**Hand-over after the visit: a table tennis ball launcher for home use**

The customer is a sports brand that sells only online. Its buyers are families and club juniors who have a table but no partner. They want a launcher that stands on the far end of the table and serves balls one at a time. Plan for 20,000 a year.

What it must do:
- Hold 90 standard balls (40 mm, 2.7 g) and show when it runs low.
- Serve 15 to 60 balls a minute.
- Send a direct ball over the net and onto the player's half of a 2.74 m table at a learner's pace, about 8.5 m/s, with the pace adjustable.
- Put side spin on the ball, to either hand.
- Spread the balls over at least 1 m of width where they land.

It must work with two things the brand already stocks: a 12 V, 3 A adapter with a 5.5 x 2.1 mm plug, and a 38 kHz infrared handset. The player uses the handset from the other end of the table.

Limits: at most 465 mm high, standing within a circle of 340 mm, and under 2 kg without balls, because carriage comes out of their margin. It is used indoors, in dry rooms.

Children will be near it. A hand reaching into the hopper while it runs must not be hurt. Someone will lean on the middle of the hopper's floor; take 100 N. Someone will also twist the machine on the table until its feet slip; take 2 N m.

Returns worry them most. Carriers crack whatever is tall and thin, and a return costs more than the profit on the sale. If the hopper's wall arrives cracked, they want to post a small spare that the buyer fits without tools.

It will sell at 99 euros, so they need it landed at about 30. Processes and suppliers are ours to choose.

# The design

## What one ball has to do

The outlet sits 183 mm above the table, about 0.20 m in from the end, so the net is 1.17 m ahead. At 8.5 m/s and 6° of rise, the ball's height there is 0.183 + 1.17 tan 6° − 0.0686 × 1.17² = 0.21 m. It needs 0.17 m (net plus ball radius). A level barrel gives 0.09 m and hits the net; 10° carries close to the end line. I fix the barrel at 6°. With air drag the ball should land about 2.2 m from the outlet.

The ball takes ½ × 0.0027 × 8.5² = 0.1 J. Power is no problem; grip and even feeding are.

## Ninety balls under 465 mm

Loosely heaped, 90 balls fill 90 × 33.5 cm³ / 0.58 = 5.2 litres. The feeder's top lies at 279 mm. A hopper no wider than the 190 mm body would need about 190 mm above that, or 470 mm in all. So the hopper widens to 230 mm. It holds about 5.5 litres and ends at 420 mm.

## Choices that shape the machine

| Question | Option | Verdict |
|---|---|---|
| Throwing | Wheels left and right of the ball | Chosen: unequal speeds give side spin either way |
| | Wheels above and below | Top and back spin only |
| | One wheel against a pad | Spin is tied to speed, always to one hand |
| | Spring plunger | No spin |
| Spreading | Whole body turns on the stand | Chosen: chute and wiring stay fixed |
| | Only the barrel swings | Outlet grows by 2 × 81 sin 15° = 42 mm, and the chute needs a joint |
| Sweep drive | Crank, motor running one way | Chosen: needs no end sensors |
| | Reversing motor with end switches | More parts and wiring, against a 30 euro target |
| Hopper wall | Four clip-on panels | Chosen: a spare packs in about 1.1 litres |
| | One ring | A spare takes 8 litres; side holes need slides all round |

From the bottom up: a five-legged stand, a bowl with the board and sweep drive, a deck, a shell round the wheels, a funnel with the feeder, and the panels.

## Gripping and throwing

Two 40 mm wheels stand 78.5 mm apart, leaving 38.5 mm for a 40 mm ball. Each soft silicone tyre, 6 mm thick, gives 0.75 mm. I estimate 7 to 10 N of squeeze, to be tested. At 10 N the bare 2.3 mm motor shaft sees 10 × 11.5 mm / 1.2 mm³ = 96 MPa, which steel carries, so the wheels need no outer bearing.

A thin spring leaf keeps each ball on the chute's floor as the tyres take it.

## One ball at a time

A rotor with three pockets carries balls round to a drop hole. Sixty a minute needs 20 rpm; two pockets would need the gear motor's full 30. Above it turn three soft stirring arms, and a soft comb over the hole turns second balls aside. Both are TPU, so they also yield to a hand.

Under a leaning hand, the 2.5 mm floor would sag about 2.6 mm as a plain clamped disc. The rotor's skirts land after 1 mm and take the rest to the floor's rim.

## Turning the body

The bowl turns on a 25 mm acetal post and rests on an acetal collar. A crank of 8 mm throw, 31 mm from the axis, works in a slotted arm on the post: asin(8/31) = 15° each way.

A 2 N m twist is worst with the pin 23 mm from the axis: 87 N. That puts 87 × 8 mm = 0.7 N m on the worm gearbox, and 87 × 4 mm / 21 mm³ = 17 MPa in the pin.

| Axis | Needs | Gets |
|---|---|---|
| Sweep | 0.2 × 17 N × 16 mm = 0.05 N m | 0.5 N m / 8 mm × 23 mm = 1.4 N m |
| Each wheel | 4,060 rpm for 8.5 m/s; 0.1 J back per ball, half of it lost in slip | 9,500 rpm unloaded; 8 mN m × 425 rad/s = 3.4 W, so about 30 ms |
| Feeder | 0.5 × 2.4 N × 45 mm = 0.05 N m, plus stirring | 0.5 N m rated, 1 N m at the current limit |

Sweep and feeder share one type of worm gear motor. It is oversized for the sweep, but a single purchase is cheaper, and the worm holds the aim without a brake.

## Keeping it upright

With feet 141 mm from the axis, three legs would give only 70 mm of support between two of them. A full machine would tip at about 3 N sideways on its rim, or at 100 N downward more than 83 mm off the axis.

So the stand has five legs, and the support grows to 141 × cos 36° = 114 mm. On the hopper's 115 mm rim, 100 N then tips with 0.1 N m at most, while even the empty machine holds with 17 N × 114 mm = 1.9 N m. About 5 N sideways still tips a full one. That stays open: legs out to the 340 mm circle would bring only about 6 N, so the brand must say what push it has to stand.

## Pieces and processes

At 20,000 a year, moulds pay for themselves.

| Pieces | Material | Process and what it asks |
|---|---|---|
| Stand, cover, 5 legs, bowl, chassis, deck, shell, funnel, feed floor, rotor, launcher tray and cover, 4 panels | ABS | Injection moulded; walls mostly 2 to 2.5 mm, 1° draft; slides only for the shell's outlet and the bowl's socket and switch |
| Pivot post, thrust collar | Acetal | Injection moulded; running faces free of seams |
| Crank, 2 wheel hubs | PA6-GF30 | Injection moulded |
| Stirring finger, drop shield | TPU | Injection moulded |
| 2 tyres | Silicone | Cured on their hubs |
| 5 feet | Natural rubber | Compression moulded |
| 2 wheel bushes | Brass | Turned and reamed to press on the motor shafts |
| Ball leaf | 301 spring steel | Stamped and bent |
| Control board | FR4 | Etched, placed and soldered |

Bought in: two worm gear motors, two size 385 motors, a hexagon coupling for the rotor, socket, switch, infrared receiver, plugs and screws. The receiver sits under the outlet, facing the player.

## Wires that turn with the body

Everything electrical is in the turning body, so only the adapter's cord flexes. The running drives draw 2 × 0.2 + 2 × 0.3 = 1 A of the adapter's 3 A. Both wheels starting take 2 × 1.1 = 2.2 A; with feeder and sweep at 0.6 A each it would be 3.4 A, so the controller must start the wheels first. The feeder's lead runs between two ribs inside the shell and has its own coupling. The supply's plug is wider than the wheels' plugs, so that a swapped lead reaches one pin at most.

## Building and opening it

Post, board and sweep drive go into the bowl; the deck follows with the launcher on it, then shell, funnel and feeder. The stand goes on after these, because its front leg covers one of the bowl's screws. The panels hook into a ring and clip onto the funnel.

For service, the hopper unclips and four screws lift the feeder out, which opens the chute down to the tyres. Four more free the launcher's cover, so that a wheel can be changed.

## Check against the brief

| Target | Verdict |
|---|---|
| 90 balls | To be tested: 5.5 litres for 5.2 is a thin margin, since balls pack more loosely along the wall. If they don't fit, the panels must grow; the height limit leaves 45 mm |
| Shows when low | Met: 52 holes in each panel |
| 15 to 60 a minute | 5 to 20 rpm, within the motor's 30; even feeding to be tested |
| Over the net at 8.5 m/s, adjustable | Met by calculation for an open outlet; to be tested with its guard |
| Side spin, either hand | Met by layout; amount to be tested |
| 1 m spread | Met: 2 × 2.28 m × 8/31 = 1.18 m |
| Adapter and handset | 5.5 x 2.1 socket and 38 kHz receiver fit; the start in turn and the handset's range to be tested |
| 465 mm high, 340 mm circle | Met: 420 and 300 mm |
| Under 2 kg | Met by estimate, about 1.7 kg; to be weighed |
| Children near it | Missed: a finger can reach the running tyres through the outlet |
| Hand in the hopper | Missed: arms and comb are soft, but a pocket's edge can push a finger with 1 N m / 40 mm = 25 N, and harder nearer the axis. Before release the feeder's current limit must come down until a caught finger isn't hurt; whether the rotor then still stirs and clears jams has to be tested |
| 100 N on the hopper's floor | Load path reckoned; to be tested |
| 2 N m twist | Not shown: 0.7 N m at the gearbox is over its rated 0.5 N m, and its 1 N m peak is what the motor may give, not what the gears hold. The supplier must state that; if it is under 0.7 N m, the sweep needs a stronger gearbox or a slipping clutch |
| Small spare, no tools | Met: one panel |
| Uncracked by carriers | Not shown: the 2 mm panels need a pack that supports them, and drop tests in it |
| 30 euros landed | Not costed: quotes are needed before release; served by the shared gear motor, brushed motors without encoders, the crank and panels without slides |

Trade-offs I accept:
- There is no top or back spin.
- On five feet the machine can rock slightly, where on three it couldn't.
- With the barrel fixed, direct balls land only between about 8 and 9.5 m/s.
- Wheel speed is not measured, so pace drifts with load and wear. If tests show it leaving that range, the wheels need speed sensors.

Not accepted yet: sticky balls or walls will jam the feeder more often. It reverses to free itself; if that fails, the owner needs a screwdriver. Whether buyers can be asked to do that is for the brand to answer.
## Tyres within reach

I don't accept this point; it holds up the release. The model below doesn't have the change yet: its outlet is still open, and it lacks the feeder's lower current limit too.

A finger can reach the tyres, about 53 mm inside the outlet. The outlet needs a guard that lets balls out but keeps fingers off the running tyres; what it costs the ball in pace, aim and spin has to be tested.

design.py (build123d, millimetres) builds the pieces and their assembly, and ends with product, the parts list, where each made piece names the folder of its shop programs. Part 1 of 3:

FILE: design.py
"""Tabletop table tennis ball launcher: hopper, pocket feeder, two throwing wheels, and a body that sweeps on its stand."""

from functools import cache
from math import cos, hypot, radians, sin, sqrt, tan

from build123d import *

# The shells share one origin, on the sweep axis at the table; small pieces have their own. The outlet faces -Y.

# Mouldings and their screws
WALL = 2
DRAFT, FINE_DRAFT = 1, 0.6  # on walls; on core pins, ribs and seats
SHUT_OFF = 3  # the lean of edges along which the mould's cavity shuts on its core
CORNER_R, ROOT_R = WALL / 2, WALL / 4  # in the inside corners between walls; at the roots of ribs and bosses
PLAY = 0.2
PILOT, CLEAR, BOSS = 2.3, 3.3, 6.2  # for ST2.9 thread-forming screws
SMALL_PILOT, SMALL_CLEAR, SMALL_BOSS = 1.7, 2.5, 5  # for ST2.2
PILOT_DEPTH = 9
WELL, WELL_WALL = 6.2, 1.6  # a screw's well at its floor
CUP_H, LEAD_IN = 1.5, 15  # the tapered cup that locates a piece on a boss
BALL = 40  # ITTF ball

# Stand
FOOT_H, FOOT_D = 2, 9
FOOT_STEM, FOOT_STEM_H, FOOT_BARB = 5, 6, 0.3
FOOT_AT = 141
DOME_R, DOME_MID, DOME_TOP = 82, -22, 53  # a sphere's radius, the height of its centre, the flat on top
NECK_D, NECK_Z = 40, 57
TRAY_R, TRAY_Z, TRAY_ANGLE = 66.5, 14, 15  # the curved recesses between the legs
TRAY_SLOT = (68, 71.5)
RECESS_BLEND = 0.8
ARCH_W, ARCH_AT, ARCH_Z, ARCH_CORNER = 29, 40.5, 37, 11  # the arched recesses over the legs
LEG_KNEE, LEG_TIP = 66, 150  # radii
LEG_ROOT, SOCKET_AT = 20, 50  # where the leg and its socket begin under the dome
LEG_W, LEG_TIP_W, LEG_DRAFT = 23.5, 14.5, 2.5
CHEEK_T, CHEEK_AT = 3, 12.5  # at their roots, either side of a leg
LEG_TOP, LEG_TIP_TOP = 28.5, 12.5
LEG_ARCH = ((85, FOOT_H), (98, 7.5), (134, FOOT_H))  # radius and height along the underside
LEG_RIBS = (80, 100, 120)
LEG_PIPS = (77, 3)  # radius, pitch
LEG_SCREW_AT, LEG_SCREW_Z, LEG_SCREW_SINK = 60.5, 30.5, 5
COVER_R, COVER_SCREW_AT, COVER_RIB_AT = 75, 29, 56
TURRET_TOP = 39  # on the leg's root, where the cover's screw clamps it
COVER_SEAT = TURRET_TOP - WALL
COVER_TOP = FOOT_H + WALL

# Pivot
COLLAR_D = 44
COLLAR_T = 3
JOURNAL_D, JOURNAL_PLAY, END_PLAY = 25, 0.3, 0.5
KEY, KEY_Z = 17, 50  # the post's square
POST_PILOT, POST_CLEAR, POST_BOSS, POST_BOSS_H = 3.3, 4.6, 8.4, 15  # for ST4.2
ARM_Z, ARM_T, ARM_W, ARM_L, POST_HEAD = 76, 4, 14, 48, 34
CRANK_AT, THROW, CRANK_PIN, CRANK_PIN_L = 31, 8, 6, 6  # asin(8 / 31) = 15 degrees each way
CRANK_H, CRANK_HUB, CRANK_EYE, CRANK_FLOOR, CRANK_CORE, CRUSH_RIB = 13.5, 11.5, 9, 3, 2, 1.5
SLOT_PLAY, SLOT_LEAD_IN = 0.3, 0.8
SWEEP, SWEEP_STOP, STOP_AT = 15, 20, 40
CHASSIS_Z, CHASSIS_T, CHASSIS_SEAT = 96.5, 2.5, 79
CHASSIS, CHASSIS_Y = (74, 60), -23
CHASSIS_SCREWS = [(way * x, CHASSIS_Y + y) for way in (-1, 1) for x, y in ((30, -22), (27, 22))]  # a trapezium, so that it fits one way

# Bowl and deck
BOWL_Z, BOWL_TOP, BOWL_R = 66, 124, 94.7
BOWL_CORNER, BOWL_CORNER_ANGLE = 36, 72
SKID, SKID_AT, SKID_Z = (30, 13.5), 30, 54.5
BOWL_SCREW_AT = 87
BOWL_SEAT = 114  # the top of its screw wells
FLAT_AT, FLAT_TOP, FLAT_TURN = 86, 120, -30  # the flat for socket and switch
FLAT_MID, JACK_X, SWITCH_X = 110, -13, 16
VENT, VENT_AT, VENT_PITCH, VENT_COUNT = (12, 2), (42, -16), 4.5, 5  # in the flat bottom, under each wheel motor
DECK_KEY, DECK_KEY_AT, DECK_KEY_Z = (6, 2), 92, 92  # the rib that clocks the deck
DECK_TOP, DECK_R = 128, 93.6
DECK_PLAY = 0.75  # round its spigot
DECK_RIB_H, MOTOR_HOLE = 6, 34
WIRE_HOLE, FEED_WIRE_HOLE, EYE_WIRE_HOLE = 10, (-42, 50), (0, -68)
EYE, EYE_AT, EYE_Z = (6.6, 3.4, 7.6), 90.6, 133  # the infrared receiver: its size, its face, its seat
EYE_NOTCH, EYE_NOTCH_TOP, EYE_SEAT, EYE_STRAP = 8.9, 141.5, 7.6, 0.6

# Shell and funnel
SHELL_R, SHELL_ARC = 95, 413
WAIST_R, WAIST_Z, SEAM = 75.3, 222, 0.4
OUTLET_D, OUTLET_Z = 46, 183
WAIST_BORE, WAIST_SCREW_AT = 64.5, 68.5  # radii
WAIST_SCREW_ANGLES, WAIST_PEG_ANGLES, PEG = (20, 160, 200, 340), (35, 215), 3
WIRE_RIB_ANGLE, WIRE_RIB_Z, WIRE_RIB_GAP = 130, 196, 3.6
FUNNEL_NECK, FUNNEL_NECK_LEAN = 8, 5
FUNNEL_COVE, FUNNEL_LEAN, FUNNEL_CONE, FUNNEL_BELLY = 32, 47, 8, 67
RIM_Z = 296.5
LOOP_W, LOOP_H, LOOP_CHEEK, LOOP_BAR, LOOP_OUT = 19.5, 8.5, 2.6, 1.8, 118.2

# Hopper panels
HEIGHT, HOPPER_R, PANEL_Z, PANEL_CORNER = 420, 115, 285, 3.5
PANEL_LEFT, PANEL_RIGHT, PANEL_ANGLE, PANEL_EDGE = 80, 80.6, 44.8, 0.4
HOLE_D, HOLE_PITCH, HOLE_COUNT, HOLE_Z = 6, (11.2, 13.2), (13, 4), 312.5
CATCH_X, CATCH, CATCH_ZS = 76.2, (1.6, 9), (327.5, 386.5)  # the slots that the next panel hooks into
LAP_X, LAP_ANGLE, LAP_ZS = 73.5, 50, (299, 409)  # behind the next panel
GATE_PAD = (2, 1.3, 8)  # on the lap's edge
HOOK_X, HOOK = 84.8, (1.4, 8.4)  # it leans 45 degrees in its slot, so that a pull draws the seam shut
TAB_T, BARB, TAB_ROOT_Z = 1.3, 0.8, 306  # the tab and its root are thinned from behind, so that it has room to spring back
LEDGE_Z, LEDGE_W, LEDGE_X = 410, 4.5, 70
LUG_X, LUG = 44, (5, 5)
TAB_W, TAB_Z, TAB_RIB, TAB_RIB_ZS = 13, 276.5, 2, (293.5, 302)

# Launcher: its origin is the nip between the wheels, and the barrel runs along -Y
ELEVATION, NIP_Y, MOUTH_Y = 6, -20, -81
NIP_Z = OUTLET_Z - (NIP_Y - MOUTH_Y) * tan(radians(ELEVATION))
BORE = 42
MUZZLE_GAP, DROP_GAP = 1.3, 1.5  # to the shell and to the drop tube
POCKET_AT, CHUTE_TURN = 40, 86
CHUTE_R = (POCKET_AT - NIP_Y) / (sin(radians(ELEVATION)) + sin(radians(CHUTE_TURN - ELEVATION)))
WHEEL_D, WHEEL_W, WHEEL_GAP = 40, 13, 38.5
WHEEL_X = (WHEEL_GAP + WHEEL_D) / 2
WINDOW_L, WINDOW_H = 44, 22
HUB_D, HUB_BOSS, HUB_FOOT = 28, 11.5, -2.5  # under a tyre 6 thick, of 30 Shore A
BUSH_HEX, BUSH_PILOT, BUSH_PILOT_L, BUSH_L, BUSH_CHAMFER = 7, 6.4, 4, 11.5, 0.3
BUSH_BORE, BUSH_SEAT = 2.28, 5.4  # H7: 0.01 to 0.02 tight on the shaft, which stops on the step at its end
BUSH_DRILL, BUSH_THREAD, BUSH_THREAD_L, BUSH_PLAY = 2.05, 2.5, 4.8, 0.1
BUSH_TOP = WHEEL_W / 2 - WALL
PLATE, PLATE_T, PLATE_RIB_H, PLATE_RIB_AT = (126, 42.8), 2.5, 5, 19.6
PLATE_Z = -WINDOW_H / 2 - PLATE_T
PADS, PAD_D, PAD_T, PAD_PILOT_DEPTH = [(x, y) for x in (-57, 57) for y in (-16.5, 16.5)], 9.4, 4, 11
DECK_POST = 6.6
FLANGE_W, FLANGE_FRONT, FLANGE_TURN = 64, -45, 47
CHUTE_SCREWS, CHUTE_GRIP = [(x, y) for x in (-27.8, 27.8) for y in (-37, 31)], 5.5
CHUTE_PINS = [(x, -28) for x in (-28, 28)]
LEAF_T, LEAF_W, LEAF_BEND, LEAF_ANGLE, LEAF_L, LEAF_TAB = 0.1, 5, 0.8, 68, 21.3, 3.6
LEAF_SEAT, LEAF_SLOT = (22, 39.5), (10.5, 9)  # y and z of its screw; y and length of its slot

# Feeder
FLOOR_Z, FLOOR_T = 245, 2.5
FLOOR_TOP = FLOOR_Z + FLOOR_T
THROAT_R, DISH_R, DISH_SLOPE = 67.5, 107.5, 12
DISH_STEP = 0.8  # its edge stands over the rotor, so that no ball rests in the gap between them
DISH_SCREW_AT, DISH_SEAT = 86, 266
DISH_SCREW_ANGLES = (45, 135, 215, 325)  # uneven, so that the floor seats only with its drop tube over the chute
DROP_D, DROP_WALL, DROP_Z, DROP_FLARE = 41.8, 1.8, 217, 2
ROTOR_HEX, ROTOR_HUB_H, ROTOR_HUB_Z, ROTOR_SCREW_Z = 12, 30, FLOOR_Z + 1.5, 7  # the bought hexagon coupling
ROTOR_THREAD, ROTOR_THREAD_L, HUB_HOLE = 4, 12, 14.6  # in its end; the floor's hole, which it passes
ROTOR_D, ROTOR_SLEEVE, ROTOR_SKIRT = 132.6, 14, 44  # the skirts' angle
POCKETS, POCKET_D, POCKET_H, POCKET_CHAMFER, POCKET_WALL = 3, 43, 16.5, 4, 1.6
ROTOR_Z = FLOOR_TOP + 1
ROTOR_TOP = ROTOR_HUB_Z + ROTOR_HUB_H + WALL
ROTOR_H = ROTOR_TOP - ROTOR_Z
SPINDLE, SPINDLE_H, M4_CLEAR = 10, 31, 4.5  # the hexagon on the rotor that drives the stirring finger
FINGERS, FINGER_D, FINGER_TIP_D, FINGER_Z, FINGER_REACH, FINGER_RISE = 3, 7, 5, 302, 76, 21
FINGER_HUB, FINGER_WAIST = 17, 2.5  # the hub is widest so far above the point at which the arms meet
SHIELD_Z, SHIELD_D, SHIELD_TIP_D, SHIELD_PITCH, SHIELD_COUNT = 293, 6.5, 5, 12, 4  # the shield's prongs
SHIELD_TIP, SHIELD_ROOT, SHIELD_BACK, SHIELD_W, SHIELD_WALL = 18, 76, 108.5, 46, 3  # along Y, and its pad
SHIELD_SEAT, SHIELD_SCREWS = SHIELD_Z - 4.5, [(-SHIELD_PITCH, 83), (SHIELD_PITCH, 83)]
SHIELD_RIB_Y = 100

# Worm gear motor, 46 x 32, with a 6 mm D shaft
WORM_BOX_L = 46  # gearbox length
WORM_BOX_W = 32  # gearbox width
WORM_BOX_H = 25  # gearbox height
WORM_END = 14.5  # from the shaft to the gearbox's far end
WORM_MOTOR = 24.4  # motor diameter
WORM_MOTOR_L = 31  # motor length
WORM_SHAFT = 6  # output shaft's diameter
WORM_OUT = 14  # shaft beyond the mounting face
WORM_FLAT = 5.5  # shaft across its flat
WORM_FLAT_L = 11  # length of the flat
WORM_BACK = 0  # shaft beyond the other side (0 = one shaft end)
WORM_BOSS = 10  # diameter of the bush round the shaft
WORM_BOSS_H = 0.8  # height of that bush
WORM_HX = 33  # fixing holes, along the gearbox
WORM_HY = 18  # fixing holes, across
WORM_SCREW = 3  # fixing thread, metric coarse
WORM_DEEP = 5  # depth of the thread
GEARBOX_HOLES = [(WORM_END - WORM_BOX_L / 2 + x * WORM_HX / 2, y * WORM_HY / 2) for x in (-1, 1) for y in (-1, 1)]
WORM_TAG = (WORM_END - WORM_BOX_L - WORM_MOTOR_L - 4, WORM_MOTOR * 0.33, -WORM_BOX_H / 2)  # the middle of a solder tag
D_PRESS, SET_SCREW, SET_SCREW_L, M3_CLEAR = 0.05, 3, 4, 3.4  # on its shaft and face
ROTOR_SEAT = FLOOR_Z + WORM_OUT - ROTOR_HUB_Z  # where the shaft ends in the rotor's hub

# Can motor, size 385
CAN_D = 27.7  # can diameter
CAN_FLATS = []  # thickness over the can's flats; none if it is round
CAN_BODY = 37.8  # length of the can and its end cap
CAN_CAP = 5.5  # length of the end cap
CAN_TABS = 5  # length of the terminals behind it
CAN_SHAFT = 2.3  # shaft diameter, round
CAN_SHAFT_L = 12  # shaft's end from the front
CAN_BOSS = 10  # boss round the shaft, diameter
CAN_BOSS_H = 2  # boss height
CAN_SCREWS = [-8, 8]  # threads in the front from the middle, along x; none if it is clamped
CAN_THREAD = 2.5  # their thread
CAN_VENTS = []  # cooling windows in the can, height; none if closed
CAN_TAG_AT, TAG_W = CAN_D * 0.33, 2.8

# Rocker switch, 21 x 15
SWITCH_L = 21  # rim length, in front of the panel
SWITCH_W = 15  # rim width
SWITCH_RIM = 2  # rim thickness
SWITCH_CUT_L = 19.2  # cut-out length
SWITCH_CUT_W = 13  # cut-out width
SWITCH_PANEL_MIN = 0.8  # thinnest panel
SWITCH_PANEL_MAX = 2.5  # thickest panel
SWITCH_DEPTH = 12.5  # body depth behind the panel's front, without the tabs
SWITCH_TILT = 10  # tilt of the rocker to either side
SWITCH_TAB_W = 4.8  # width of the push-on tabs
SWITCH_TAB_L = 7.5  # length of the tabs
SWITCH_TABS = [[0, 0], [7, 0]]  # tabs' places, x and y

# Socket 5.5 x 2.1, suppressor capacitor, JST SM coupling and wires
JACK_HOLE = 8.2
SUPPRESSOR, SUPPRESSOR_LEAD = (2.5, 4), (0.5, 20)
COUPLING, COUPLING_AT, CLIP = (8.2, 24, 5.8), (48, 12), (1.4, 5, 0.6)  # clip: thickness, width, barb
POWER_WIRE, MOTOR_WIRE, SIGNAL_WIRE = 1.8, 1.4, 1  # over the insulation of 0.5, 0.2 and 0.08 mm2

# Large washers, ISO 7093 and DIN 9021: bore, outside, thickness
WASHER_M4, WASHER_M2_5 = (4.3, 12, 1), (2.7, 8, 0.8)

# Control board and its JST plugs
BOARD, BOARD_CORNER, BOARD_T, BOARD_Y, BOARD_Z = (80, 48), 3, 1.6, 43, 82
BOARD_HOLES, BOARD_HOLE = [(x, y) for x in (-35.5, 35.5) for y in (-19.5, 19.5)], 3.2
VH = dict(pitch=3.96, pin=1.14, hole=1.7, depth=8.5, height=16.5, end=1.95)
VH_WIDE = dict(VH, pitch=2 * VH["pitch"])  # B2P3-VH: three ways wide, without the middle pin
XH = dict(pitch=2.5, pin=0.64, hole=1.0, depth=5.75, height=9.8, end=2.45)
PLUGS = {  # series, ways, the middle of the pin row on the board
    "J1": (VH_WIDE, 2, (23, 17)),  # supply: wider than the wheels' plugs, so that a swapped lead reaches one pin at most
    "J2": (VH, 2, (-32, -4)),  # left wheel
    "J3": (VH, 2, (32, -4)),  # right wheel
    "J4": (XH, 2, (-24, 18)),  # feeder
    "J5": (XH, 2, (0, 18)),  # sweep
    "J6": (XH, 3, (-22, -18)),  # receiver
}

BASE = (Align.CENTER, Align.CENTER, Align.MIN)
HANGING = (Align.CENTER, Align.CENTER, Align.MAX)
LAUNCHER = Pos(0, NIP_Y, NIP_Z) * Rot(-ELEVATION, 0, 0)
FLAT = Rot(0, 0, FLAT_TURN) * Pos(0, FLAT_AT + (FLAT_MID - BOWL_Z) * tan(radians(DRAFT)), FLAT_MID) * Rot(-90 - DRAFT, 0, 0)
PAD_POINTS = [(LAUNCHER * Pos(x, y, PLATE_Z + PLATE_T / 2)).position for x, y in PADS]


def polar(radius, *angles):
    return [(radius * cos(radians(a)), radius * sin(radians(a))) for a in angles]


DECK_SCREWS = polar(BOWL_SCREW_AT, -90, 30, 150)
SHELL_SCREWS = polar(BOWL_SCREW_AT, -30, 90, 210)
WAIST_SCREWS = polar(WAIST_SCREW_AT, *WAIST_SCREW_ANGLES)
DISH_SCREWS = polar(DISH_SCREW_AT, *DISH_SCREW_ANGLES)
COVER_SCREWS = polar(COVER_SCREW_AT, -90, -18, 54, 126, 198)
BOARD_SCREWS = [(x, BOARD_Y + y) for x, y in BOARD_HOLES]


# Features that the mouldings share


def pin(d, root, tip, draft=DRAFT, mode=Mode.ADD):
    """A round boss, or a cored hole, along Z: d across at its tip and wider toward its root."""
    height = abs(tip - root)
    with Locations(Location((0, 0, root), (0 if tip > root else 180, 0, 0))):
        if draft:
            Cone(d / 2 + height * tan(radians(draft)), d / 2, height, align=BASE, mode=mode)
        else:
            Cylinder(d / 2, height, align=BASE, mode=mode)


def hole(d, start, end):
    pin(d, start, end, 0, Mode.SUBTRACT)


def pilot(d, mouth, end, mode=Mode.SUBTRACT):
    """A deep cored hole, d across at its mouth."""
    pin(d - 2 * abs(end - mouth) * tan(radians(FINE_DRAFT)), mouth, end, FINE_DRAFT, mode)


def cup(boss, seat, way, mode=Mode.SUBTRACT):
    """The tapered recess that takes a boss's tip; it opens upward (1) or downward (-1)."""
    pin(boss + PLAY, seat + way * CUP_H, seat, LEAD_IN, mode)


def well(mouth, seat, cupped=False):
    """A hollow pillar with a screw in its floor, open at mouth and standing on seat."""
    way = 1 if seat > mouth else -1
    pin(WELL + 2 * WELL_WALL, mouth + way * WALL / 2, seat + way * CUP_H * cupped)
    if cupped:
        cup(BOSS, seat, way)
    pin(WELL, mouth - way, seat - way * WALL, mode=Mode.SUBTRACT)
    hole(CLEAR, mouth, seat)


def prism(outline, root, tip, draft=DRAFT, mode=Mode.ADD, tip_r=0):
    """An outline drawn along Z: true to size at its root and narrower toward its tip, whose edges may be rounded."""
    face = outline.face().moved(Pos(0, 0, root))
    face = face if (tip - root) * face.normal_at().Z > 0 else -face
    solid = Solid.extrude_taper(face, (0, 0, tip - root), draft) if draft else Solid.extrude(face, (0, 0, tip - root))
    if tip_r:
        solid = solid.fillet(tip_r, level(solid.edges(), tip))
    add(solid, mode=mode)


def level(edges, z):
    """Those of the edges that lie at a height."""
    return edges.filter_by_position(Axis.Z, z - 0.01, z + 0.01)


def corners(shape, room=False):
    """The sharp inside corners of a piece, or the edges of its room that leave such corners."""
    sides = {}
    for face in shape.faces():
        for edge in face.edges():
            sides.setdefault(edge, []).append(face.normal_at(edge @ 0.5))
    way = -1 if room else 1
    return ShapeList(edge for edge, normals in sides.items() if way * normals[-1].cross(normals[0]).dot(edge % 0.5) > 0.4)


def oblong(width, length, x=0, y=0, corner=0):
    with BuildSketch() as outline:
        with Locations((x, y)):
            RectangleRounded(width, length, corner) if corner else Rectangle(width, length)
    return outline.sketch


def sector(inner, outer, angle, grow=0, corner=0):
    """A piece of a ring about +Y, grown all round."""
    apex, reach = -grow / sin(radians(angle / 2)), 2 * outer
    with BuildSketch() as outline:
        Circle(outer + grow)
        Circle(inner - grow, mode=Mode.SUBTRACT)
        Polygon((0, apex), (reach * tan(radians(angle / 2)), apex + reach), (-reach * tan(radians(angle / 2)), apex + reach), align=None, mode=Mode.INTERSECT)
        if corner:
            fillet(outline.vertices(), corner + grow)
    return outline.sketch


def turned(*points, arc=360, start=0, mode=Mode.ADD):
    """An outline of (radius, height) corners, revolved about Z. A third number rounds its corner."""
    with BuildSketch(Plane.XZ.rotated((0, 0, start))) as outline:
        Polygon(*(corner[:2] for corner in points), align=None)
        for r, z, blend in (corner for corner in points if len(corner) == 3):
            fillet(outline.vertices().sort_by_distance((r, z, 0))[0], blend)
    revolve(outline.sketch, Axis.Z, arc, mode=mode)


def d_section(grow):
    """A gear motor's D shaft, with its flat toward -X, grown all round."""
    with BuildSketch() as outline:
        Circle(WORM_SHAFT / 2 + grow)
        with Locations((-WORM_FLAT - grow, 0)):
            Rectangle(WORM_SHAFT, WORM_SHAFT + 1, mode=Mode.SUBTRACT)
    return outline.sketch


def prong(root_d, tip_d, length):
    """A tapered, round-ended finger along Z."""
    with BuildPart() as finger:
        with BuildSketch(Plane.XZ):
            with BuildLine():
                side = Line((root_d / 2, 0), (tip_d / 2, length))
                end = TangentArc(side @ 1, (0, length + tip_d / 2 - 0.1), tangent=side % 1)
                Polyline(end @ 1, (0, 0), side @ 0)
            make_face()
        revolve(axis=Axis.Z)
    return finger.part


def hexagon(across, corner=0, turn=30):
    with BuildSketch() as outline:
        RegularPolygon(across / 2, 6, major_radius=False, rotation=turn)
        if corner:
            fillet(outline.vertices(), corner)
    return outline.sketch


# Stand


def leg_plan(grow=0, root=LEG_ROOT):
    half, tip = LEG_W / 2 + grow, LEG_TIP_W / 2 + grow
    with BuildSketch() as plan:
        Polygon((-half, grow - root), (-half, -LEG_KNEE), (-tip, -LEG_TIP - grow), (tip, -LEG_TIP - grow), (half, -LEG_KNEE), (half, grow - root), align=None)
        fillet(plan.vertices().group_by(Axis.Y)[0], 5.5 + grow)
    return plan.sketch


def dome(inset):
    """The stand's outer form, or what lies inset within it."""
    with BuildPart() as form:
        with BuildSketch(Plane.XZ.rotated((0, 0, 4))):  # between two recesses
            with Locations((0, DOME_MID)):
                Circle(DOME_R - inset)
            with Locations((0, FOOT_H - inset)):
                Rectangle(DOME_R, DOME_TOP - FOOT_H, align=Align.MIN, mode=Mode.INTERSECT)
        revolve(axis=Axis.Z)
        pin(NECK_D - 2 * inset, DOME_TOP - inset, NECK_Z - inset)
        prism(oblong(KEY + PLAY + 2 * inset, KEY + PLAY + 2 * inset, corner=3 + inset), NECK_Z, KEY_Z - inset, mode=Mode.SUBTRACT, tip_r=ROOT_R + inset)
        fillet(corners(form), CORNER_R + inset)
        with PolarLocations(0, 5):
            prism(sector(TRAY_R, DOME_R + 10, TRAY_ANGLE, inset, 2), LEG_TOP + 2, TRAY_Z - inset, mode=Mode.SUBTRACT, tip_r=CORNER_R + inset)
            prism(oblong(ARCH_W + 2 * inset, 2 * ARCH_W + 2 * inset, 0, -ARCH_AT - ARCH_W, ARCH_CORNER + inset), DOME_TOP, ARCH_Z - inset, mode=Mode.SUBTRACT, tip_r=CORNER_R + inset)
    return form.part


@cache
def stand_room():
    socket_play = PLAY + LEG_TOP * (tan(radians(SHUT_OFF)) - tan(radians(LEG_DRAFT)))  # it closes to PLAY at the leg's top
    with BuildPart() as room:
        add(dome(WALL))
        with PolarLocations(0, 5):
            with Locations((-CHEEK_AT, 0), (CHEEK_AT, 0)):  # cheeks of the leg's socket
                prism(oblong(CHEEK_T, DOME_R - SOCKET_AT, 0, -(DOME_R + SOCKET_AT) / 2), DOME_TOP - 8, COVER_TOP, FINE_DRAFT, Mode.SUBTRACT)
        fillet(corners(room, room=True).filter_by_position(Axis.Z, COVER_TOP + 1, NECK_Z), CORNER_R)
        with PolarLocations(LEG_SCREW_AT, 5, -90):
            pin(LEG_SCREW_SINK + 2 * WELL_WALL, ARCH_Z + 1, LEG_TOP, mode=Mode.SUBTRACT)
        with Locations(*COVER_SCREWS):
            pin(BOSS, DOME_TOP, TURRET_TOP, mode=Mode.SUBTRACT)
        fillet(level(corners(room, room=True), DOME_TOP - WALL), ROOT_R)
        with PolarLocations(0, 5):
            prism(leg_plan(socket_play, SOCKET_AT - 3), FOOT_H - WALL, LEG_TOP, SHUT_OFF)
    return room.part


@cache
def make_stand():
    with BuildPart() as stand:
        add(dome(0))
        fillet([edge for recess in stand.faces().filter_by(GeomType.SPHERE)[0].inner_wires() for edge in recess.edges()], RECESS_BLEND)
        add(stand_room(), mode=Mode.SUBTRACT)
        with PolarLocations(0, 5):
            prism(sector(*TRAY_SLOT, TRAY_ANGLE - 4, corner=1), TRAY_Z + 1, TRAY_Z - WALL - 0.1, 0, Mode.SUBTRACT)
            with Locations((0, -LEG_SCREW_AT)):
                pin(LEG_SCREW_SINK, ARCH_Z + 2, LEG_SCREW_Z, mode=Mode.SUBTRACT)
                hole(SMALL_CLEAR, LEG_SCREW_Z, LEG_TOP)
        with Locations(*COVER_SCREWS):
            pilot(PILOT, TURRET_TOP, DOME_TOP - WALL - 0.5)
        hole(POST_CLEAR, KEY_Z, KEY_Z - WALL)
    return stand.part


@cache
def make_stand_cover():
    with BuildPart() as cover:
        pin(2 * COVER_R, FOOT_H, COVER_TOP, 0)
        with PolarLocations(0, 5):
            prism(sector(COVER_RIB_AT, COVER_RIB_AT + 1.2, 32), COVER_TOP, COVER_TOP + 5)  # ribs between the legs
        with Locations(*COVER_SCREWS):
            well(FOOT_H, COVER_SEAT)
    return cover.part


def leg_underside():
    """Corners of the leg's lower edge as (y, z), from root to tip."""
    return [(-r, z) for r, z in ((LEG_ROOT - 5, COVER_TOP), (COVER_R + 0.5, COVER_TOP), (COVER_R + 1.5, FOOT_H), *LEG_ARCH, (LEG_TIP + 5, FOOT_H))]


def leg_form(inset):
    fall, knee = (LEG_TOP - LEG_TIP_TOP) / (LEG_TIP - LEG_KNEE), LEG_KNEE - inset / 2
    with BuildPart() as form:
        prism(leg_plan(-inset), 0, LEG_TOP - inset, LEG_DRAFT)
        with BuildSketch(Plane.YZ):
            Polygon((-knee, LEG_TOP - inset), (-LEG_TIP, LEG_TIP_TOP - inset), (-LEG_TIP, LEG_TOP), (-knee + 5, LEG_TOP - inset + 5 * fall), align=None)
        extrude(amount=LEG_W, both=True, mode=Mode.SUBTRACT)
        if not inset:
            slope = form.faces().filter_by(lambda f: 0.9 < f.normal_at().Z < 0.999)[0]
            fillet(slope.edges().filter_by(lambda e: e.center().Y < -LEG_KNEE - 1), 1.3)
    return form.part


@cache
def leg_room():
    with BuildPart() as room:
        add(leg_form(WALL))
        fillet(corners(room, room=True).filter_by_position(Axis.Z, FOOT_H, LEG_TOP), CORNER_R)
        for r in LEG_RIBS:
            prism(oblong(LEG_W + 2, 1.7, 0, -r), LEG_TOP, LEG_ARCH[1][1] + 1, FINE_DRAFT, Mode.SUBTRACT)
        with Locations((0, -LEG_SCREW_AT)):
            pin(SMALL_BOSS, LEG_TOP, LEG_TOP - PILOT_DEPTH, mode=Mode.SUBTRACT)
        fillet(corners(room, room=True).filter_by_position(Axis.Z, FOOT_H, LEG_TOP), ROOT_R)
        with Locations((0, -COVER_SCREW_AT)):
            pin(WELL + 2 * WELL_WALL + 0.6, LEG_TOP - WALL - CORNER_R, COVER_SEAT)
        with Locations((0, -FOOT_AT)):
            pin(FOOT_STEM + 2.6, LEG_TOP, FOOT_H, FINE_DRAFT, Mode.SUBTRACT)
            pilot(FOOT_STEM, FOOT_H, LEG_TIP_TOP - 1, Mode.ADD)
    return room.part


@cache
def make_leg():
    pip_r, pip_pitch = LEG_PIPS
    pip_z = LEG_TOP - (LEG_TOP - LEG_TIP_TOP) * (pip_r - LEG_KNEE) / (LEG_TIP - LEG_KNEE)
    with BuildPart() as leg:
        add(leg_form(0))
        with BuildSketch(Plane.YZ):
            Polygon(*leg_underside(), (-LEG_TIP - 5, -1), (-LEG_ROOT + 5, -1), align=None)
        extrude(amount=LEG_W, both=True, mode=Mode.SUBTRACT)
        with Locations((0, -COVER_SCREW_AT)):
            pin(WELL + 2 * WELL_WALL + 0.6 + 2 * WALL, LEG_TOP, TURRET_TOP)
            fillet(level(corners(leg), LEG_TOP), ROOT_R)
            hole(CLEAR, COVER_SEAT, TURRET_TOP)
        add(leg_room(), mode=Mode.SUBTRACT)
        with Locations((-pip_pitch / 2, -pip_r), (pip_pitch / 2, -pip_r)):
            pin(1.3, pip_z - 0.5, pip_z + 0.5, 10)
        with Locations((0, -LEG_SCREW_AT)):
            pilot(SMALL_PILOT, LEG_TOP, LEG_TOP - PILOT_DEPTH)
    return leg.part


@cache
def make_foot():
    with BuildPart() as foot:
        Cylinder(FOOT_D / 2, FOOT_H, align=BASE)
        fillet(foot.edges().sort_by(Axis.Z)[0], 0.6)
        stem, top = FOOT_STEM / 2 + 0.1, FOOT_H + FOOT_STEM_H  # stem and barb are squeezed in the socket
        turned((0, FOOT_H), (stem, FOOT_H), (stem, top - 3.4), (stem + FOOT_BARB, top - 3), (stem - 0.5, top), (0, top))
    return foot.part


# Pivot and sweep drive


@cache
def make_thrust_collar():
    bore, height = (JOURNAL_D + JOURNAL_PLAY) / 2, BOWL_Z - NECK_Z - 0.5
    with BuildPart() as collar:
        turned((bore + 0.4, 0), (COLLAR_D / 2 - 0.15, 0), (COLLAR_D / 2, height), (NECK_D / 2 + 0.6, height), (NECK_D / 2 + 0.45, COLLAR_T), (bore, COLLAR_T), (bore, 0.4))
    return collar.part


@cache
def make_pivot_post():
    journal_foot = JOURNAL_D - 2 * (ARM_Z - NECK_Z) * tan(radians(FINE_DRAFT))
    with BuildPart() as post:
        with BuildSketch(Plane.XY.offset(ARM_Z)) as arm:
            Circle(POST_HEAD / 2)
            with Locations((0, -ARM_L / 2)):
                RectangleRounded(ARM_W, ARM_L, 4)
            fillet(arm.vertices().filter_by(lambda v: abs(hypot(v.X, v.Y) - POST_HEAD / 2) < 0.01 and v.Y < -1), 3)
        prism(arm.sketch_local, ARM_Z, ARM_Z + ARM_T)
        with BuildSketch(Plane.XY.offset(ARM_Z), mode=Mode.PRIVATE) as slot:
            with Locations((0, -CRANK_AT)):
                SlotCenterToCenter(2 * THROW + 1, CRANK_PIN + SLOT_PLAY, rotation=90)
        prism(slot.sketch_local, ARM_Z + ARM_T, ARM_Z, FINE_DRAFT, Mode.SUBTRACT)
        chamfer(post.faces().sort_by(Axis.Z)[-1].inner_wires()[0].edges(), SLOT_LEAD_IN)
        pin(journal_foot, ARM_Z, NECK_Z, FINE_DRAFT)
        fillet(post.edges().filter_by(GeomType.CIRCLE).filter_by(lambda e: abs(e.radius - JOURNAL_D / 2) < 0.01), END_PLAY)
        prism(oblong(KEY, KEY, corner=3), NECK_Z, KEY_Z)
        chamfer(post.faces().sort_by(Axis.Z)[0].edges(), 0.5)
        pin(journal_foot - 5, ARM_Z + ARM_T, NECK_Z + WALL + 0.5, FINE_DRAFT, Mode.SUBTRACT)
        prism(oblong(KEY - 2 * WALL, KEY - 2 * WALL, corner=1.5), NECK_Z + WALL + 0.5, KEY_Z + WALL + 0.5, mode=Mode.SUBTRACT)
        pin(POST_BOSS, KEY_Z + WALL, KEY_Z + POST_BOSS_H)
        pilot(POST_PILOT, KEY_Z, KEY_Z + POST_BOSS_H)
    return post.part


@cache
def make_crank():
    """Moulded in one with its pin, and pushed on until the shaft's end meets its floor."""
    with BuildPart() as crank:
        with BuildSketch():
            with Locations((THROW / 2, 0)):
                SlotCenterToCenter(THROW, CRANK_EYE)
        extrude(amount=CRANK_FLOOR)
        pin(CRANK_HUB, 0, CRANK_H)
        with Locations((THROW, 0)):
            pin(CRANK_PIN - 0.1, 0, -CRANK_PIN_L, FINE_DRAFT)
            chamfer(crank.edges().sort_by(Axis.Z)[0], SLOT_LEAD_IN)
            fillet(crank.edges().filter_by(GeomType.CIRCLE).filter_by(lambda e: abs(e.radius - CRANK_PIN / 2) < 0.05 and abs(e.center().Z) < 0.01), 0.8)
            pilot(CRANK_CORE, CRANK_FLOOR, WALL - CRANK_PIN_L)
        prism(d_section((CRANK_H - CRANK_FLOOR) * tan(radians(FINE_DRAFT)) - D_PRESS / 2), CRANK_H, CRANK_FLOOR, FINE_DRAFT, Mode.SUBTRACT)
        chamfer(crank.faces().sort_by(Axis.Z)[-1].inner_wires()[0].edges(), 0.5)
        stand_off = CRUSH_RIB / 2 - D_PRESS  # straight crush ribs take up the bore's draft
        with Locations(*polar(WORM_SHAFT / 2 + stand_off, -60, 60), *[(WORM_SHAFT / 2 - WORM_FLAT - stand_off, y) for y in (-1, 1)]):
            pin(CRUSH_RIB, CRANK_FLOOR, CRANK_H - 1, 0)
    return crank.part


@cache
def make_chassis():
    top = CHASSIS_Z + CHASSIS_T
    with BuildPart() as chassis:
        prism(oblong(*CHASSIS, 0, CHASSIS_Y, 7), top, CHASSIS_Z, 0)
        for x in (-CHASSIS_SCREWS[0][0], CHASSIS_SCREWS[0][0]):
            prism(oblong(1.6, CHASSIS[1] - 22, x, CHASSIS_Y), CHASSIS_Z, CHASSIS_Z - 7)
        for y in (CHASSIS_SCREWS[0][1] - 2, CHASSIS_SCREWS[1][1] + 2):
            prism(oblong(CHASSIS[0] - 20, 1.6, 0, y), CHASSIS_Z, CHASSIS_Z - 6)
        with Locations(*CHASSIS_SCREWS):
            well(top, CHASSIS_SEAT, cupped=True)
        with Locations(Location((0, -CRANK_AT), -90)):
            hole(WORM_BOSS + 1, CHASSIS_Z, top)
            with Locations(*GEARBOX_HOLES):
                hole(M3_CLEAR, CHASSIS_Z, top)
    return chassis.part


# Bowl and deck


def bowl_form(inset):
    """The bowl's outer form, or what lies inset within it: a flat bottom, a round corner, and a band of a sphere."""
    bottom = (BOWL_R - BOWL_CORNER) * sin(radians(BOWL_CORNER_ANGLE))
    with BuildPart() as form:
        with BuildSketch(Plane.XZ):
            with BuildLine():
                floor = Line((0, BOWL_Z + inset), (bottom, BOWL_Z + inset))
                corner = JernArc(floor @ 1, floor % 1, BOWL_CORNER - inset, BOWL_CORNER_ANGLE)
                side = JernArc(corner @ 1, corner % 1, BOWL_R - inset, 90 - DRAFT - BOWL_CORNER_ANGLE)
                lip = PolarLine(side @ 1, BOWL_TOP + inset - (side @ 1).Y, 90 - DRAFT, length_mode=LengthMode.VERTICAL)
                Polyline(lip @ 1, (0, BOWL_TOP + inset), floor @ 0)
            make_face()
        revolve(axis=Axis.Z)
        pin(NECK_D - 2 * inset, BOWL_Z + inset, NECK_Z + COLLAR_T + inset)
        prism(oblong(SKID[0] - 2 * inset, SKID[1] - 2 * inset, 0, -SKID_AT, 3 - inset), BOWL_Z + inset, SKID_Z + inset, tip_r=ROOT_R if inset else 0)
        fillet(corners(form), CORNER_R)
        with Locations(Rot(0, 0, FLAT_TURN)):
            prism(oblong(BOWL_R, 40, 0, FLAT_AT - inset + 20), BOWL_Z, FLAT_TOP + inset, mode=Mode.SUBTRACT, tip_r=CORNER_R + inset)
    return form.part


@cache
def bowl_room():
    sleeve_top, stop_w = ARM_Z - END_PLAY, 2.4
    bosses = (CHASSIS_SCREWS, CHASSIS_SEAT, PILOT_DEPTH + 1.5), (BOARD_SCREWS[::2], BOARD_Z, PILOT_DEPTH + 4), (BOARD_SCREWS[1::2], BOARD_Z, PILOT_DEPTH)
    with BuildPart() as room:
        add(bowl_form(WALL))
        pin(JOURNAL_D + 5, NECK_Z, sleeve_top, mode=Mode.SUBTRACT)
        with PolarLocations(BOWL_SCREW_AT, 6, 30):  # the screw wells, joined to the wall
            prism(oblong(20, WELL + 2 * WELL_WALL + 1.2, 10 - WELL / 2 - WELL_WALL - 0.6, 0, WELL / 2 + WELL_WALL), BOWL_Z + 6, BOWL_SEAT + CUP_H, FINE_DRAFT, Mode.SUBTRACT, tip_r=ROOT_R)
        fillet(corners(room, room=True).filter_by_position(Axis.Z, NECK_Z, BOWL_TOP), CORNER_R)
        for way in (-1, 1):  # stops for the slotted arm
            with Locations(Rot(0, 0, way * SWEEP_STOP)):
                prism(oblong(stop_w, 7, way * (ARM_W + stop_w) / 2, -STOP_AT), BOWL_Z + 1, ARM_Z + ARM_T, mode=Mode.SUBTRACT)
        for places, top, _ in bosses:
            with Locations(*places):
                pin(BOSS, BOWL_Z, top, mode=Mode.SUBTRACT)
        fillet(corners(room, room=True).filter_by_position(Axis.Z, BOWL_Z, BOWL_TOP), ROOT_R)
        with PolarLocations(NECK_D / 2 - 3, 6):  # gussets round the sleeve
            prism(oblong(8, 1.6), NECK_Z + COLLAR_T, sleeve_top - 2, mode=Mode.SUBTRACT)
        prism(oblong(*DECK_KEY, -DECK_KEY_AT), DECK_KEY_Z, BOWL_TOP - PLAY, FINE_DRAFT, Mode.SUBTRACT)
        with PolarLocations(BOWL_SCREW_AT, 6, 30):
            cup(BOSS, BOWL_SEAT, 1, Mode.ADD)
        for places, top, depth in bosses:
            with Locations(*places):
                pilot(PILOT, top, top - depth, Mode.ADD)
        pin(JOURNAL_D + JOURNAL_PLAY - 2 * (ARM_Z - NECK_Z - COLLAR_T) * tan(radians(FINE_DRAFT)), sleeve_top, NECK_Z + COLLAR_T, FINE_DRAFT)
        pin(JOURNAL_D - 0.2, sleeve_top, sleeve_top - 0.8, 45)
    return room.part


def bowl_vents():
    """Air comes in here, rises round the wheel motors, and leaves by the outlet."""
    with BuildPart() as vents:
        with BuildSketch(Plane.XY.offset(BOWL_Z)):
            with Locations(VENT_AT, (-VENT_AT[0], VENT_AT[1])), GridLocations(0, VENT_PITCH, 1, VENT_COUNT):
                SlotOverall(*VENT)
        extrude(amount=WALL)
    return vents.part


@cache
def make_bowl():
    with BuildPart() as bowl:
        add(bowl_form(0))
        add(bowl_room(), mode=Mode.SUBTRACT)
        with Locations(*DECK_SCREWS, *SHELL_SCREWS):
            pin(WELL - 0.3, BOWL_Z, BOWL_SEAT - WALL, FINE_DRAFT, Mode.SUBTRACT)
            hole(CLEAR, BOWL_SEAT - WALL, BOWL_SEAT)
        add(bowl_vents(), mode=Mode.SUBTRACT)
        with Locations(FLAT * Pos(JACK_X, 0)):
            Cylinder(JACK_HOLE / 2, 3 * WALL, mode=Mode.SUBTRACT)
        with Locations(FLAT * Pos(SWITCH_X, 0)):
            Box(SWITCH_CUT_L + PLAY, SWITCH_CUT_W, 3 * WALL, mode=Mode.SUBTRACT)
    return bowl.part


@cache
def make_deck():
    under, spigot = DECK_TOP - WALL, BOWL_R - WALL - DECK_PLAY
    post_x = PADS[-1][0]
    with BuildPart() as deck:
        turned((0, DECK_TOP), (0, under), (spigot - 1.8, under), (spigot - 1.7, BOWL_TOP - 1.6), (spigot - 0.4, BOWL_TOP - 1.6), (spigot, BOWL_TOP - 1.2),
               (spigot, BOWL_TOP), (DECK_R, BOWL_TOP), (DECK_R - 0.1, DECK_TOP))
        prism(oblong(DECK_KEY[0] + 2, DECK_KEY[1] + 0.8, -DECK_KEY_AT), BOWL_TOP - 1.6, BOWL_TOP, LEAD_IN, Mode.SUBTRACT)  # the notch for the bowl's key
        with PolarLocations(0, 6, 30):  # lips that centre the shell
            prism(sector(SHELL_R - WALL - 2.6, SHELL_R - WALL - 1, 30), DECK_TOP, DECK_TOP + 2, 3)
        with PolarLocations(BOWL_SCREW_AT, 6, 30):
            pin(BOSS, under, BOWL_SEAT)
            prism(oblong(3, 3, 3.4), under, BOWL_TOP - 1)
        for x in (-post_x, post_x):
            prism(oblong(1.5, 2 * post_x, x), DECK_TOP, DECK_TOP + DECK_RIB_H)
        for y in (-post_x + 8, PAD_POINTS[1].Y + 4, post_x / 2):
            prism(oblong(2 * post_x, 1.5, 0, y), DECK_TOP, DECK_TOP + DECK_RIB_H - 1)
        for pad in PAD_POINTS:  # posts for the launcher, cored from below
            top = pad.Z - PAD_T / 2
            with Locations((pad.X, pad.Y)):
                pin(DECK_POST, DECK_TOP, top, 1.5)
                pin(BOSS - 3, under, top - PAD_PILOT_DEPTH - WALL, 1.5, Mode.SUBTRACT)
                pilot(PILOT, top, top - PAD_PILOT_DEPTH)
        with Locations((0, -EYE_AT + 1)):  # the receiver's seat and cheeks
            prism(oblong(EYE_SEAT, 6.6), DECK_TOP, EYE_Z)
            prism(oblong(EYE_SEAT - 3.2, 2.4, 0, 0.6), EYE_Z, DECK_TOP, mode=Mode.SUBTRACT)
            for way in (-1, 1):
                prism(oblong(1.8, 3, way * (EYE[0] / 2 + 0.8), 2.8), DECK_TOP, EYE_Z + EYE[2] - 1)
        with Locations(*DECK_SCREWS):
            pilot(PILOT, BOWL_SEAT, under)
        with Locations(*SHELL_SCREWS):
            pilot(CLEAR + 0.2, BOWL_SEAT, DECK_TOP)
        motor_y = NIP_Y - (NIP_Z - DECK_TOP) * tan(radians(ELEVATION))
        with Locations((-WHEEL_X, motor_y), (WHEEL_X, motor_y)):
            hole(MOTOR_HOLE, under, DECK_TOP)
        with Locations(FEED_WIRE_HOLE, EYE_WIRE_HOLE):
            hole(WIRE_HOLE, under, DECK_TOP)
    return deck.part


# Shell and funnel


def shell_form(inset):
    """The shell's outer form, or what lies inset within it."""
    with BuildPart() as form:
        with BuildSketch(Plane.XZ):
            with BuildLine():
                side = RadiusArc((SHELL_R - inset, DECK_TOP), (WAIST_R - inset, WAIST_Z), SHELL_ARC)
                Polyline(side @ 1, (0, WAIST_Z), (0, DECK_TOP), side @ 0)
            make_face()
        revolve(axis=Axis.Z)
    return form.part


@cache
def shell_room():
    under = WAIST_Z - WALL
    with BuildPart() as room:
        add(shell_form(WALL + 0.1))
        turned((WAIST_BORE, under), (SHELL_R, under), (SHELL_R, WAIST_Z), (WAIST_BORE, WAIST_Z), mode=Mode.SUBTRACT)
        fillet(level(corners(room, room=True), under), CORNER_R)
        with PolarLocations(BOWL_SCREW_AT, 3, 90):
            pin(BOSS - 0.4, DECK_TOP + 36, DECK_TOP, FINE_DRAFT, Mode.SUBTRACT)
            prism(oblong(8, 1.8, 5), DECK_TOP + 14, DECK_TOP, FINE_DRAFT, Mode.SUBTRACT)
            pilot(PILOT, DECK_TOP, DECK_TOP + 16, Mode.ADD)
        with Locations(*WAIST_SCREWS):
            pin(BOSS, under + 1, WAIST_Z - PILOT_DEPTH, mode=Mode.SUBTRACT)
        fillet(level(corners(room, room=True), under), ROOT_R)
        with Locations(Rot(0, 0, WIRE_RIB_ANGLE)):  # the feeder's lead lies between these ribs
            for way in (-1, 1):
                prism(oblong(14, 1.6, WAIST_BORE + 9, way * (WIRE_RIB_GAP + 1.6) / 2), under + 1, WIRE_RIB_Z, FINE_DRAFT, Mode.SUBTRACT)
        prism(oblong(EYE_NOTCH, 16, 0, -SHELL_R + 1), DECK_TOP, EYE_NOTCH_TOP, SHUT_OFF)
    return room.part


@cache
def make_shell():
    with BuildPart() as shell:
        add(shell_form(0))
        chamfer(shell.edges().filter_by(GeomType.CIRCLE).sort_by(Axis.Z)[-1], SEAM)
        add(shell_room(), mode=Mode.SUBTRACT)
        with Locations(Location((0, MOUTH_Y, OUTLET_Z), (90, 0, 0))):
            pin(OUTLET_D - 0.5, 15, -15, mode=Mode.SUBTRACT)
        with Locations(*WAIST_SCREWS):
            pilot(PILOT, WAIST_Z, WAIST_Z - PILOT_DEPTH)
        with Locations(*polar(WAIST_SCREW_AT, *WAIST_PEG_ANGLES)):
            pin(PEG - 0.3, WAIST_Z, WAIST_Z + 3, 3)
    return shell.part


def funnel_form(inset):
    """The funnel's outer form, or what lies inset within it: neck, cove, cone and belly."""
    lean = radians(FUNNEL_NECK_LEAN)
    with BuildPart() as form:
        with BuildSketch(Plane.XZ):
            with BuildLine():
                neck = PolarLine((WAIST_R - inset * cos(lean), WAIST_Z + inset * sin(lean)), FUNNEL_NECK, 90 - FUNNEL_NECK_LEAN)
                cove = JernArc(neck @ 1, neck % 1, FUNNEL_COVE + inset, FUNNEL_NECK_LEAN - FUNNEL_LEAN)
                cone = PolarLine(cove @ 1, FUNNEL_CONE, 90 - FUNNEL_LEAN)
                belly = JernArc(cone @ 1, cone % 1, FUNNEL_BELLY - inset, FUNNEL_LEAN - FUNNEL_NECK_LEAN)
                Polyline(belly @ 1, (0, (belly @ 1).Y), (0, (neck @ 0).Y), neck @ 0)
            make_face()
            with Locations((0, WAIST_Z + inset)):
                Rectangle(HOPPER_R + 5, RIM_Z - WAIST_Z, align=Align.MIN, mode=Mode.INTERSECT)
        revolve(axis=Axis.Z)
    return form.part


@cache
def funnel_room():
    with BuildPart() as room:
        add(funnel_form(WALL))
        fillet(level(room.edges(), WAIST_Z + WALL), CORNER_R)
        pin(2 * WAIST_BORE, WAIST_Z + WALL, WAIST_Z, 0)
        with Locations(*DISH_SCREWS):
            pin(BOSS, FLOOR_Z, DISH_SEAT, mode=Mode.SUBTRACT)
            pilot(PILOT, DISH_SEAT, DISH_SEAT - PILOT_DEPTH - 2, Mode.ADD)
    return room.part


@cache
def make_funnel():
    loop_z, bar_in = RIM_Z - LOOP_H, HOPPER_R + PLAY
    with BuildPart() as loop:  # takes a panel's tab
        for way in (-1, 1):
            prism(oblong(LOOP_CHEEK, 10, way * (LOOP_W - LOOP_CHEEK) / 2, 5 - LOOP_OUT), RIM_Z, loop_z)
        prism(oblong(LOOP_W - LOOP_CHEEK, LOOP_BAR, 0, -bar_in - LOOP_BAR / 2), RIM_Z, loop_z, FINE_DRAFT)
        prism(oblong(TAB_RIB + 2 * PLAY, 4, 0, -bar_in - 1), RIM_Z, TAB_RIB_ZS[0] - PLAY, mode=Mode.SUBTRACT)
    with BuildPart() as funnel:
        add(funnel_form(0))
        chamfer(funnel.edges().filter_by(GeomType.CIRCLE).sort_by(Axis.Z)[0], SEAM)
        with PolarLocations(0, 4):
            add(loop.part)
        add(funnel_room(), mode=Mode.SUBTRACT)
        with Locations(*WAIST_SCREWS):
            hole(CLEAR, WAIST_Z, WAIST_Z + WALL)
        with Locations(*polar(WAIST_SCREW_AT, *WAIST_PEG_ANGLES)):
            hole(PEG + PLAY, WAIST_Z, WAIST_Z + WALL)
    return funnel.part

# Hopper


@cache
def make_hopper_panel():
    inner, loop_z, middle = HOPPER_R - WALL, RIM_Z - LOOP_H, (PANEL_Z + HEIGHT) / 2
    with BuildPart() as lap:  # lies behind the next panel's edge and carries the hooks
        turned((inner, LAP_ZS[0]), (inner, LAP_ZS[1]), (inner - WALL, LAP_ZS[1] - 0.3), (inner - WALL, LAP_ZS[0] + 0.3), start=-90 - LAP_ANGLE, arc=15)
        split(bisect_by=Plane.YZ.offset(-LAP_X), keep=Keep.BOTTOM)
        with Locations((*polar(inner, -90 - LAP_ANGLE)[0], middle)):
            Box(*GATE_PAD, align=(Align.MIN, Align.MIN, Align.CENTER))
    with BuildPart() as hooks:
        for z in CATCH_ZS:
            low, high, tip = z - HOOK[1] / 2, z + HOOK[1] / 2, HOPPER_R - PLAY
            turned((inner - 1, low), (tip - 0.6, low), (tip, low + 0.6), (tip, high - 0.6), (tip - 0.6, high), (inner - 1, high), start=-90 - LAP_ANGLE, arc=5)
        with Locations((-HOOK_X, -HOPPER_R, middle)):
            Box(HOOK[0], HOPPER_R, HEIGHT, mode=Mode.INTERSECT)
    with BuildPart() as ledges:  # the upper one stiffens the rim, the lower one stands on the funnel
        turned((inner + 1, LEDGE_Z), (inner + 1, LEDGE_Z + WALL), (inner - LEDGE_W, LEDGE_Z + WALL - 0.3), (inner - LEDGE_W, LEDGE_Z + 0.3), start=-135, arc=90)
        turned((inner + 1, RIM_Z), (inner + 1, RIM_Z + 1.6), (inner - WALL, RIM_Z + 1.4), (inner - WALL, RIM_Z), start=-135, arc=90)
        with BuildSketch(mode=Mode.PRIVATE) as ends:
            Polygon((-LEDGE_X, -HOPPER_R), (LEDGE_X, -HOPPER_R), (LEDGE_X - 4, -HOPPER_R / 2), (4 - LEDGE_X, -HOPPER_R / 2), align=None)
        prism(ends.sketch, PANEL_Z, HEIGHT, 0, Mode.INTERSECT)
    with BuildPart() as lugs:
        turned((inner + 1, LEDGE_Z + 1), (inner + 1, LEDGE_Z + WALL + LUG[1]), (inner - WALL, LEDGE_Z + WALL + LUG[1] - 0.3), (inner - WALL, LEDGE_Z + 1), start=-135, arc=90)
        with Locations((-LUG_X, -HOPPER_R, middle), (LUG_X, -HOPPER_R, middle)):
            Box(LUG[0], HOPPER_R, HEIGHT, mode=Mode.INTERSECT)
    with BuildPart() as panel:
        turned((inner, TAB_Z - 1), (HOPPER_R, TAB_Z - 1), (HOPPER_R, HEIGHT + 1), (inner, HEIGHT + 1), start=-90 - LAP_ANGLE, arc=LAP_ANGLE + PANEL_ANGLE)
        with BuildSketch(Plane.XZ):
            with Locations(((PANEL_RIGHT - PANEL_LEFT) / 2, middle)):
                RectangleRounded(PANEL_LEFT + PANEL_RIGHT, HEIGHT - PANEL_Z, PANEL_CORNER)
            with Locations((0, RIM_Z)):
                Rectangle(LOOP_W + 1, 20, align=(Align.CENTER, Align.MAX), mode=Mode.SUBTRACT)
            with Locations((0, TAB_Z)):
                RectangleRounded(TAB_W, 30, 1.5, align=(Align.CENTER, Align.MIN))
            with Locations((0, HOLE_Z)), GridLocations(*HOLE_PITCH, *HOLE_COUNT, align=(Align.CENTER, Align.MIN)):
                Circle(HOLE_D / 2, mode=Mode.SUBTRACT)
            with Locations(*[(CATCH_X, z) for z in CATCH_ZS]):
                Rectangle(*CATCH, mode=Mode.SUBTRACT)
        extrude(amount=HOPPER_R + 1, mode=Mode.INTERSECT)
        outside = panel.faces().sort_by(SortBy.AREA)[-1]
        rims = outside.inner_wires().filter_by(lambda rim: rim.center().X < CATCH_X - HOLE_D / 2)
        fillet([*outside.outer_wire().edges(), *rims.edges()], PANEL_EDGE)
        with Locations(*[(CATCH_X, -HOOK_X, z) for z in CATCH_ZS]):  # the slots' leaning flanks
            Box(10, HOOK[0] + 2 * PLAY, CATCH[1], mode=Mode.SUBTRACT)
        add([lap.part, hooks.part, ledges.part, lugs.part])
        with BuildPart(mode=Mode.PRIVATE) as relief:
            turned((inner - 5, TAB_Z - 1), (HOPPER_R - TAB_T, TAB_Z - 1), (HOPPER_R - TAB_T, TAB_ROOT_Z - 3), (inner, TAB_ROOT_Z), (inner - 5, TAB_ROOT_Z + 1), start=-100, arc=20)
            prism(oblong(LOOP_W + 2, HOPPER_R, 0, -HOPPER_R), TAB_Z - 1, HEIGHT, 0, Mode.INTERSECT)
        add(relief.part, mode=Mode.SUBTRACT)
        with BuildSketch(Plane.YZ):  # the rib that centres the tab in its loop
            Polygon((0.8 - HOPPER_R, TAB_RIB_ZS[0]), (0.8 - HOPPER_R, TAB_RIB_ZS[1]), (-HOPPER_R - 0.3, TAB_RIB_ZS[1]), (-LOOP_OUT + 0.4, RIM_Z + 1), (-LOOP_OUT + 0.4, TAB_RIB_ZS[0]), align=None)
        extrude(amount=TAB_RIB / 2, both=True)
        with BuildSketch(Plane.YZ):  # the barb that catches under the loop
            Polygon((0.8 - HOPPER_R, loop_z - PLAY), (-HOPPER_R - PLAY - BARB, loop_z - PLAY), (-HOPPER_R - PLAY - BARB, loop_z - 1), (-HOPPER_R + 0.3, loop_z - 7), (0.8 - HOPPER_R, loop_z - 7), align=None)
        extrude(amount=TAB_W / 4, both=True)
    return panel.part


# Launcher


def chute_point(turn, radius=CHUTE_R):
    """(y, z) on the chute's bend, so many degrees up from the nip."""
    return radius * sin(radians(turn)), CHUTE_R - radius * cos(radians(turn))


def chute_height(y):
    """The height of the chute's centre line."""
    return CHUTE_R - sqrt(CHUTE_R**2 - y**2) if y > 0 else 0


@cache
def passage(d, trimmed=False):
    """The barrel and the chute behind it, solid; trimmed, it ends just inside the shell."""
    with BuildPart() as tube:
        with BuildSketch(Plane.XZ):
            Circle(d / 2)
        extrude(amount=SHELL_R)
        if trimmed:
            add(shell_form(WALL + MUZZLE_GAP).moved(LAUNCHER.inverse()), mode=Mode.INTERSECT)
        with BuildSketch(Plane.XZ):
            Circle(d / 2)
        revolve(axis=Axis((0, 0, CHUTE_R), (1, 0, 0)), revolution_arc=CHUTE_TURN)
    return tube.part


@cache
def below_split():
    """All that lies under the launcher's split, which follows the ball's centre."""
    with BuildPart() as region:
        with BuildSketch(Plane.YZ):
            with BuildLine():
                bend = RadiusArc((0, 0), chute_point(CHUTE_TURN), -CHUTE_R)
                far = chute_point(CHUTE_TURN, 3 * CHUTE_R)
                Polyline(bend @ 1, far, (far[0], -HOPPER_R), (-HOPPER_R, -HOPPER_R), (-HOPPER_R, 0), bend @ 0)
            make_face()
        extrude(amount=HOPPER_R, both=True)
    return region.part


def launcher_blank():
    """Tube, flange and screw bosses of both halves, before they are split."""
    with BuildPart() as blank:
        with BuildSketch(Plane.YZ):
            with BuildLine():
                low = RadiusArc((0, -WALL), chute_point(FLANGE_TURN - 2.5, CHUTE_R + WALL), -CHUTE_R - WALL)
                high = RadiusArc((0, WALL), chute_point(FLANGE_TURN, CHUTE_R - WALL), WALL - CHUTE_R)
                Polyline(low @ 0, (FLANGE_FRONT, -WALL), (FLANGE_FRONT, WALL), high @ 0)
                Polyline(low @ 1, chute_point(FLANGE_TURN), high @ 1)
            make_face()
        extrude(amount=FLANGE_W / 2, both=True)
        add(passage(BORE + 2 * WALL, True))
        for x, y in CHUTE_SCREWS:
            with Locations((x, y, chute_height(y))):
                pin(BOSS, 0, CHUTE_GRIP)
                pin(BOSS, 0, -PILOT_DEPTH - 1.5, FINE_DRAFT)
    return blank.part


def window(way):
    """The room for the wheels, in the upper (1) or lower (-1) half."""
    with BuildPart() as room:
        prism(oblong(2 * PLATE[0], WINDOW_L + 2 * WINDOW_H * tan(radians(SHUT_OFF))), -way * WINDOW_H / 2, way * WINDOW_H / 2, SHUT_OFF)
    return room.part


@cache
def make_launcher_tray():
    plate_top = PLATE_Z + PLATE_T
    with BuildPart() as tray:
        add(launcher_blank())
        add(below_split(), mode=Mode.INTERSECT)
        add(window(-1), mode=Mode.SUBTRACT)
        fillet(corners(tray).filter_by(lambda edge: edge.length > 2 * WALL and abs(edge.center().X) < BORE / 2 + WALL), CORNER_R)  # under the flanges
        prism(oblong(*PLATE, corner=5), plate_top, PLATE_Z, 0)
        for way in (-1, 1):
            prism(oblong(PLATE[0] - 24, 1.6, 0, way * PLATE_RIB_AT), PLATE_Z, PLATE_Z - PLATE_RIB_H)
        fillet(corners(tray).filter_by_position(Axis.Z, PLATE_Z - PLATE_RIB_H + 0.1, PLATE_Z + 0.1), ROOT_R)
        with BuildPart(mode=Mode.PRIVATE) as pad:  # a level seat on the sloping plate, cupped over a post of the deck
            Cylinder(PAD_D / 2, 3 * PAD_T)
            with Locations(Location((0, 0, 0), (ELEVATION, 0, 0)) * Pos(0, 0, PAD_T / 2)):
                Box(2 * PAD_D, 2 * PAD_D, PAD_T + CUP_H, align=HANGING, mode=Mode.INTERSECT)
            with Locations(Rot(ELEVATION, 0, 0)):
                cup(DECK_POST, -PAD_T / 2, -1)
        with Locations(*[(x, y, PLATE_Z + PLATE_T / 2) for x, y in PADS]):
            add(pad.part)
            hole(CLEAR + 0.3, -PAD_T, PAD_T)
        add(passage(BORE), mode=Mode.SUBTRACT)
        with Locations((-WHEEL_X, 0), (WHEEL_X, 0)):
            hole(CAN_BOSS + 0.1, PLATE_Z, plate_top)
            with Locations(*[(0, y) for y in CAN_SCREWS]):
                hole(CAN_THREAD + 0.3, PLATE_Z, plate_top)
        for x, y in CHUTE_SCREWS:
            with Locations((x, y, chute_height(y))):
                pilot(PILOT, 1.5, -PILOT_DEPTH)
        with Locations(*CHUTE_PINS):
            pin(PEG - 0.3, 0, WALL, 4)
    return tray.part


@cache
def make_launcher_cover():
    seat_y, seat_z = LEAF_SEAT
    with BuildPart() as cover:
        add(launcher_blank())
        add(below_split(), mode=Mode.SUBTRACT)
        add(window(1), mode=Mode.SUBTRACT)
        with Locations((0, seat_y)):
            pin(SMALL_BOSS, seat_z - 15, seat_z)
            pilot(SMALL_PILOT, seat_z, seat_z - 7)
        add(passage(BORE), mode=Mode.SUBTRACT)
        prism(oblong(LEAF_W + 1.2, LEAF_SLOT[1], 0, LEAF_SLOT[0]), seat_z - 10, BORE / 2 - 2, mode=Mode.SUBTRACT)
        for x, y in CHUTE_SCREWS:
            with Locations((x, y, chute_height(y))):
                pilot(CLEAR + 0.1, CHUTE_GRIP, -1.5)
        with Locations(*CHUTE_PINS):
            hole(PEG + PLAY, 0, WALL)
    return cover.part
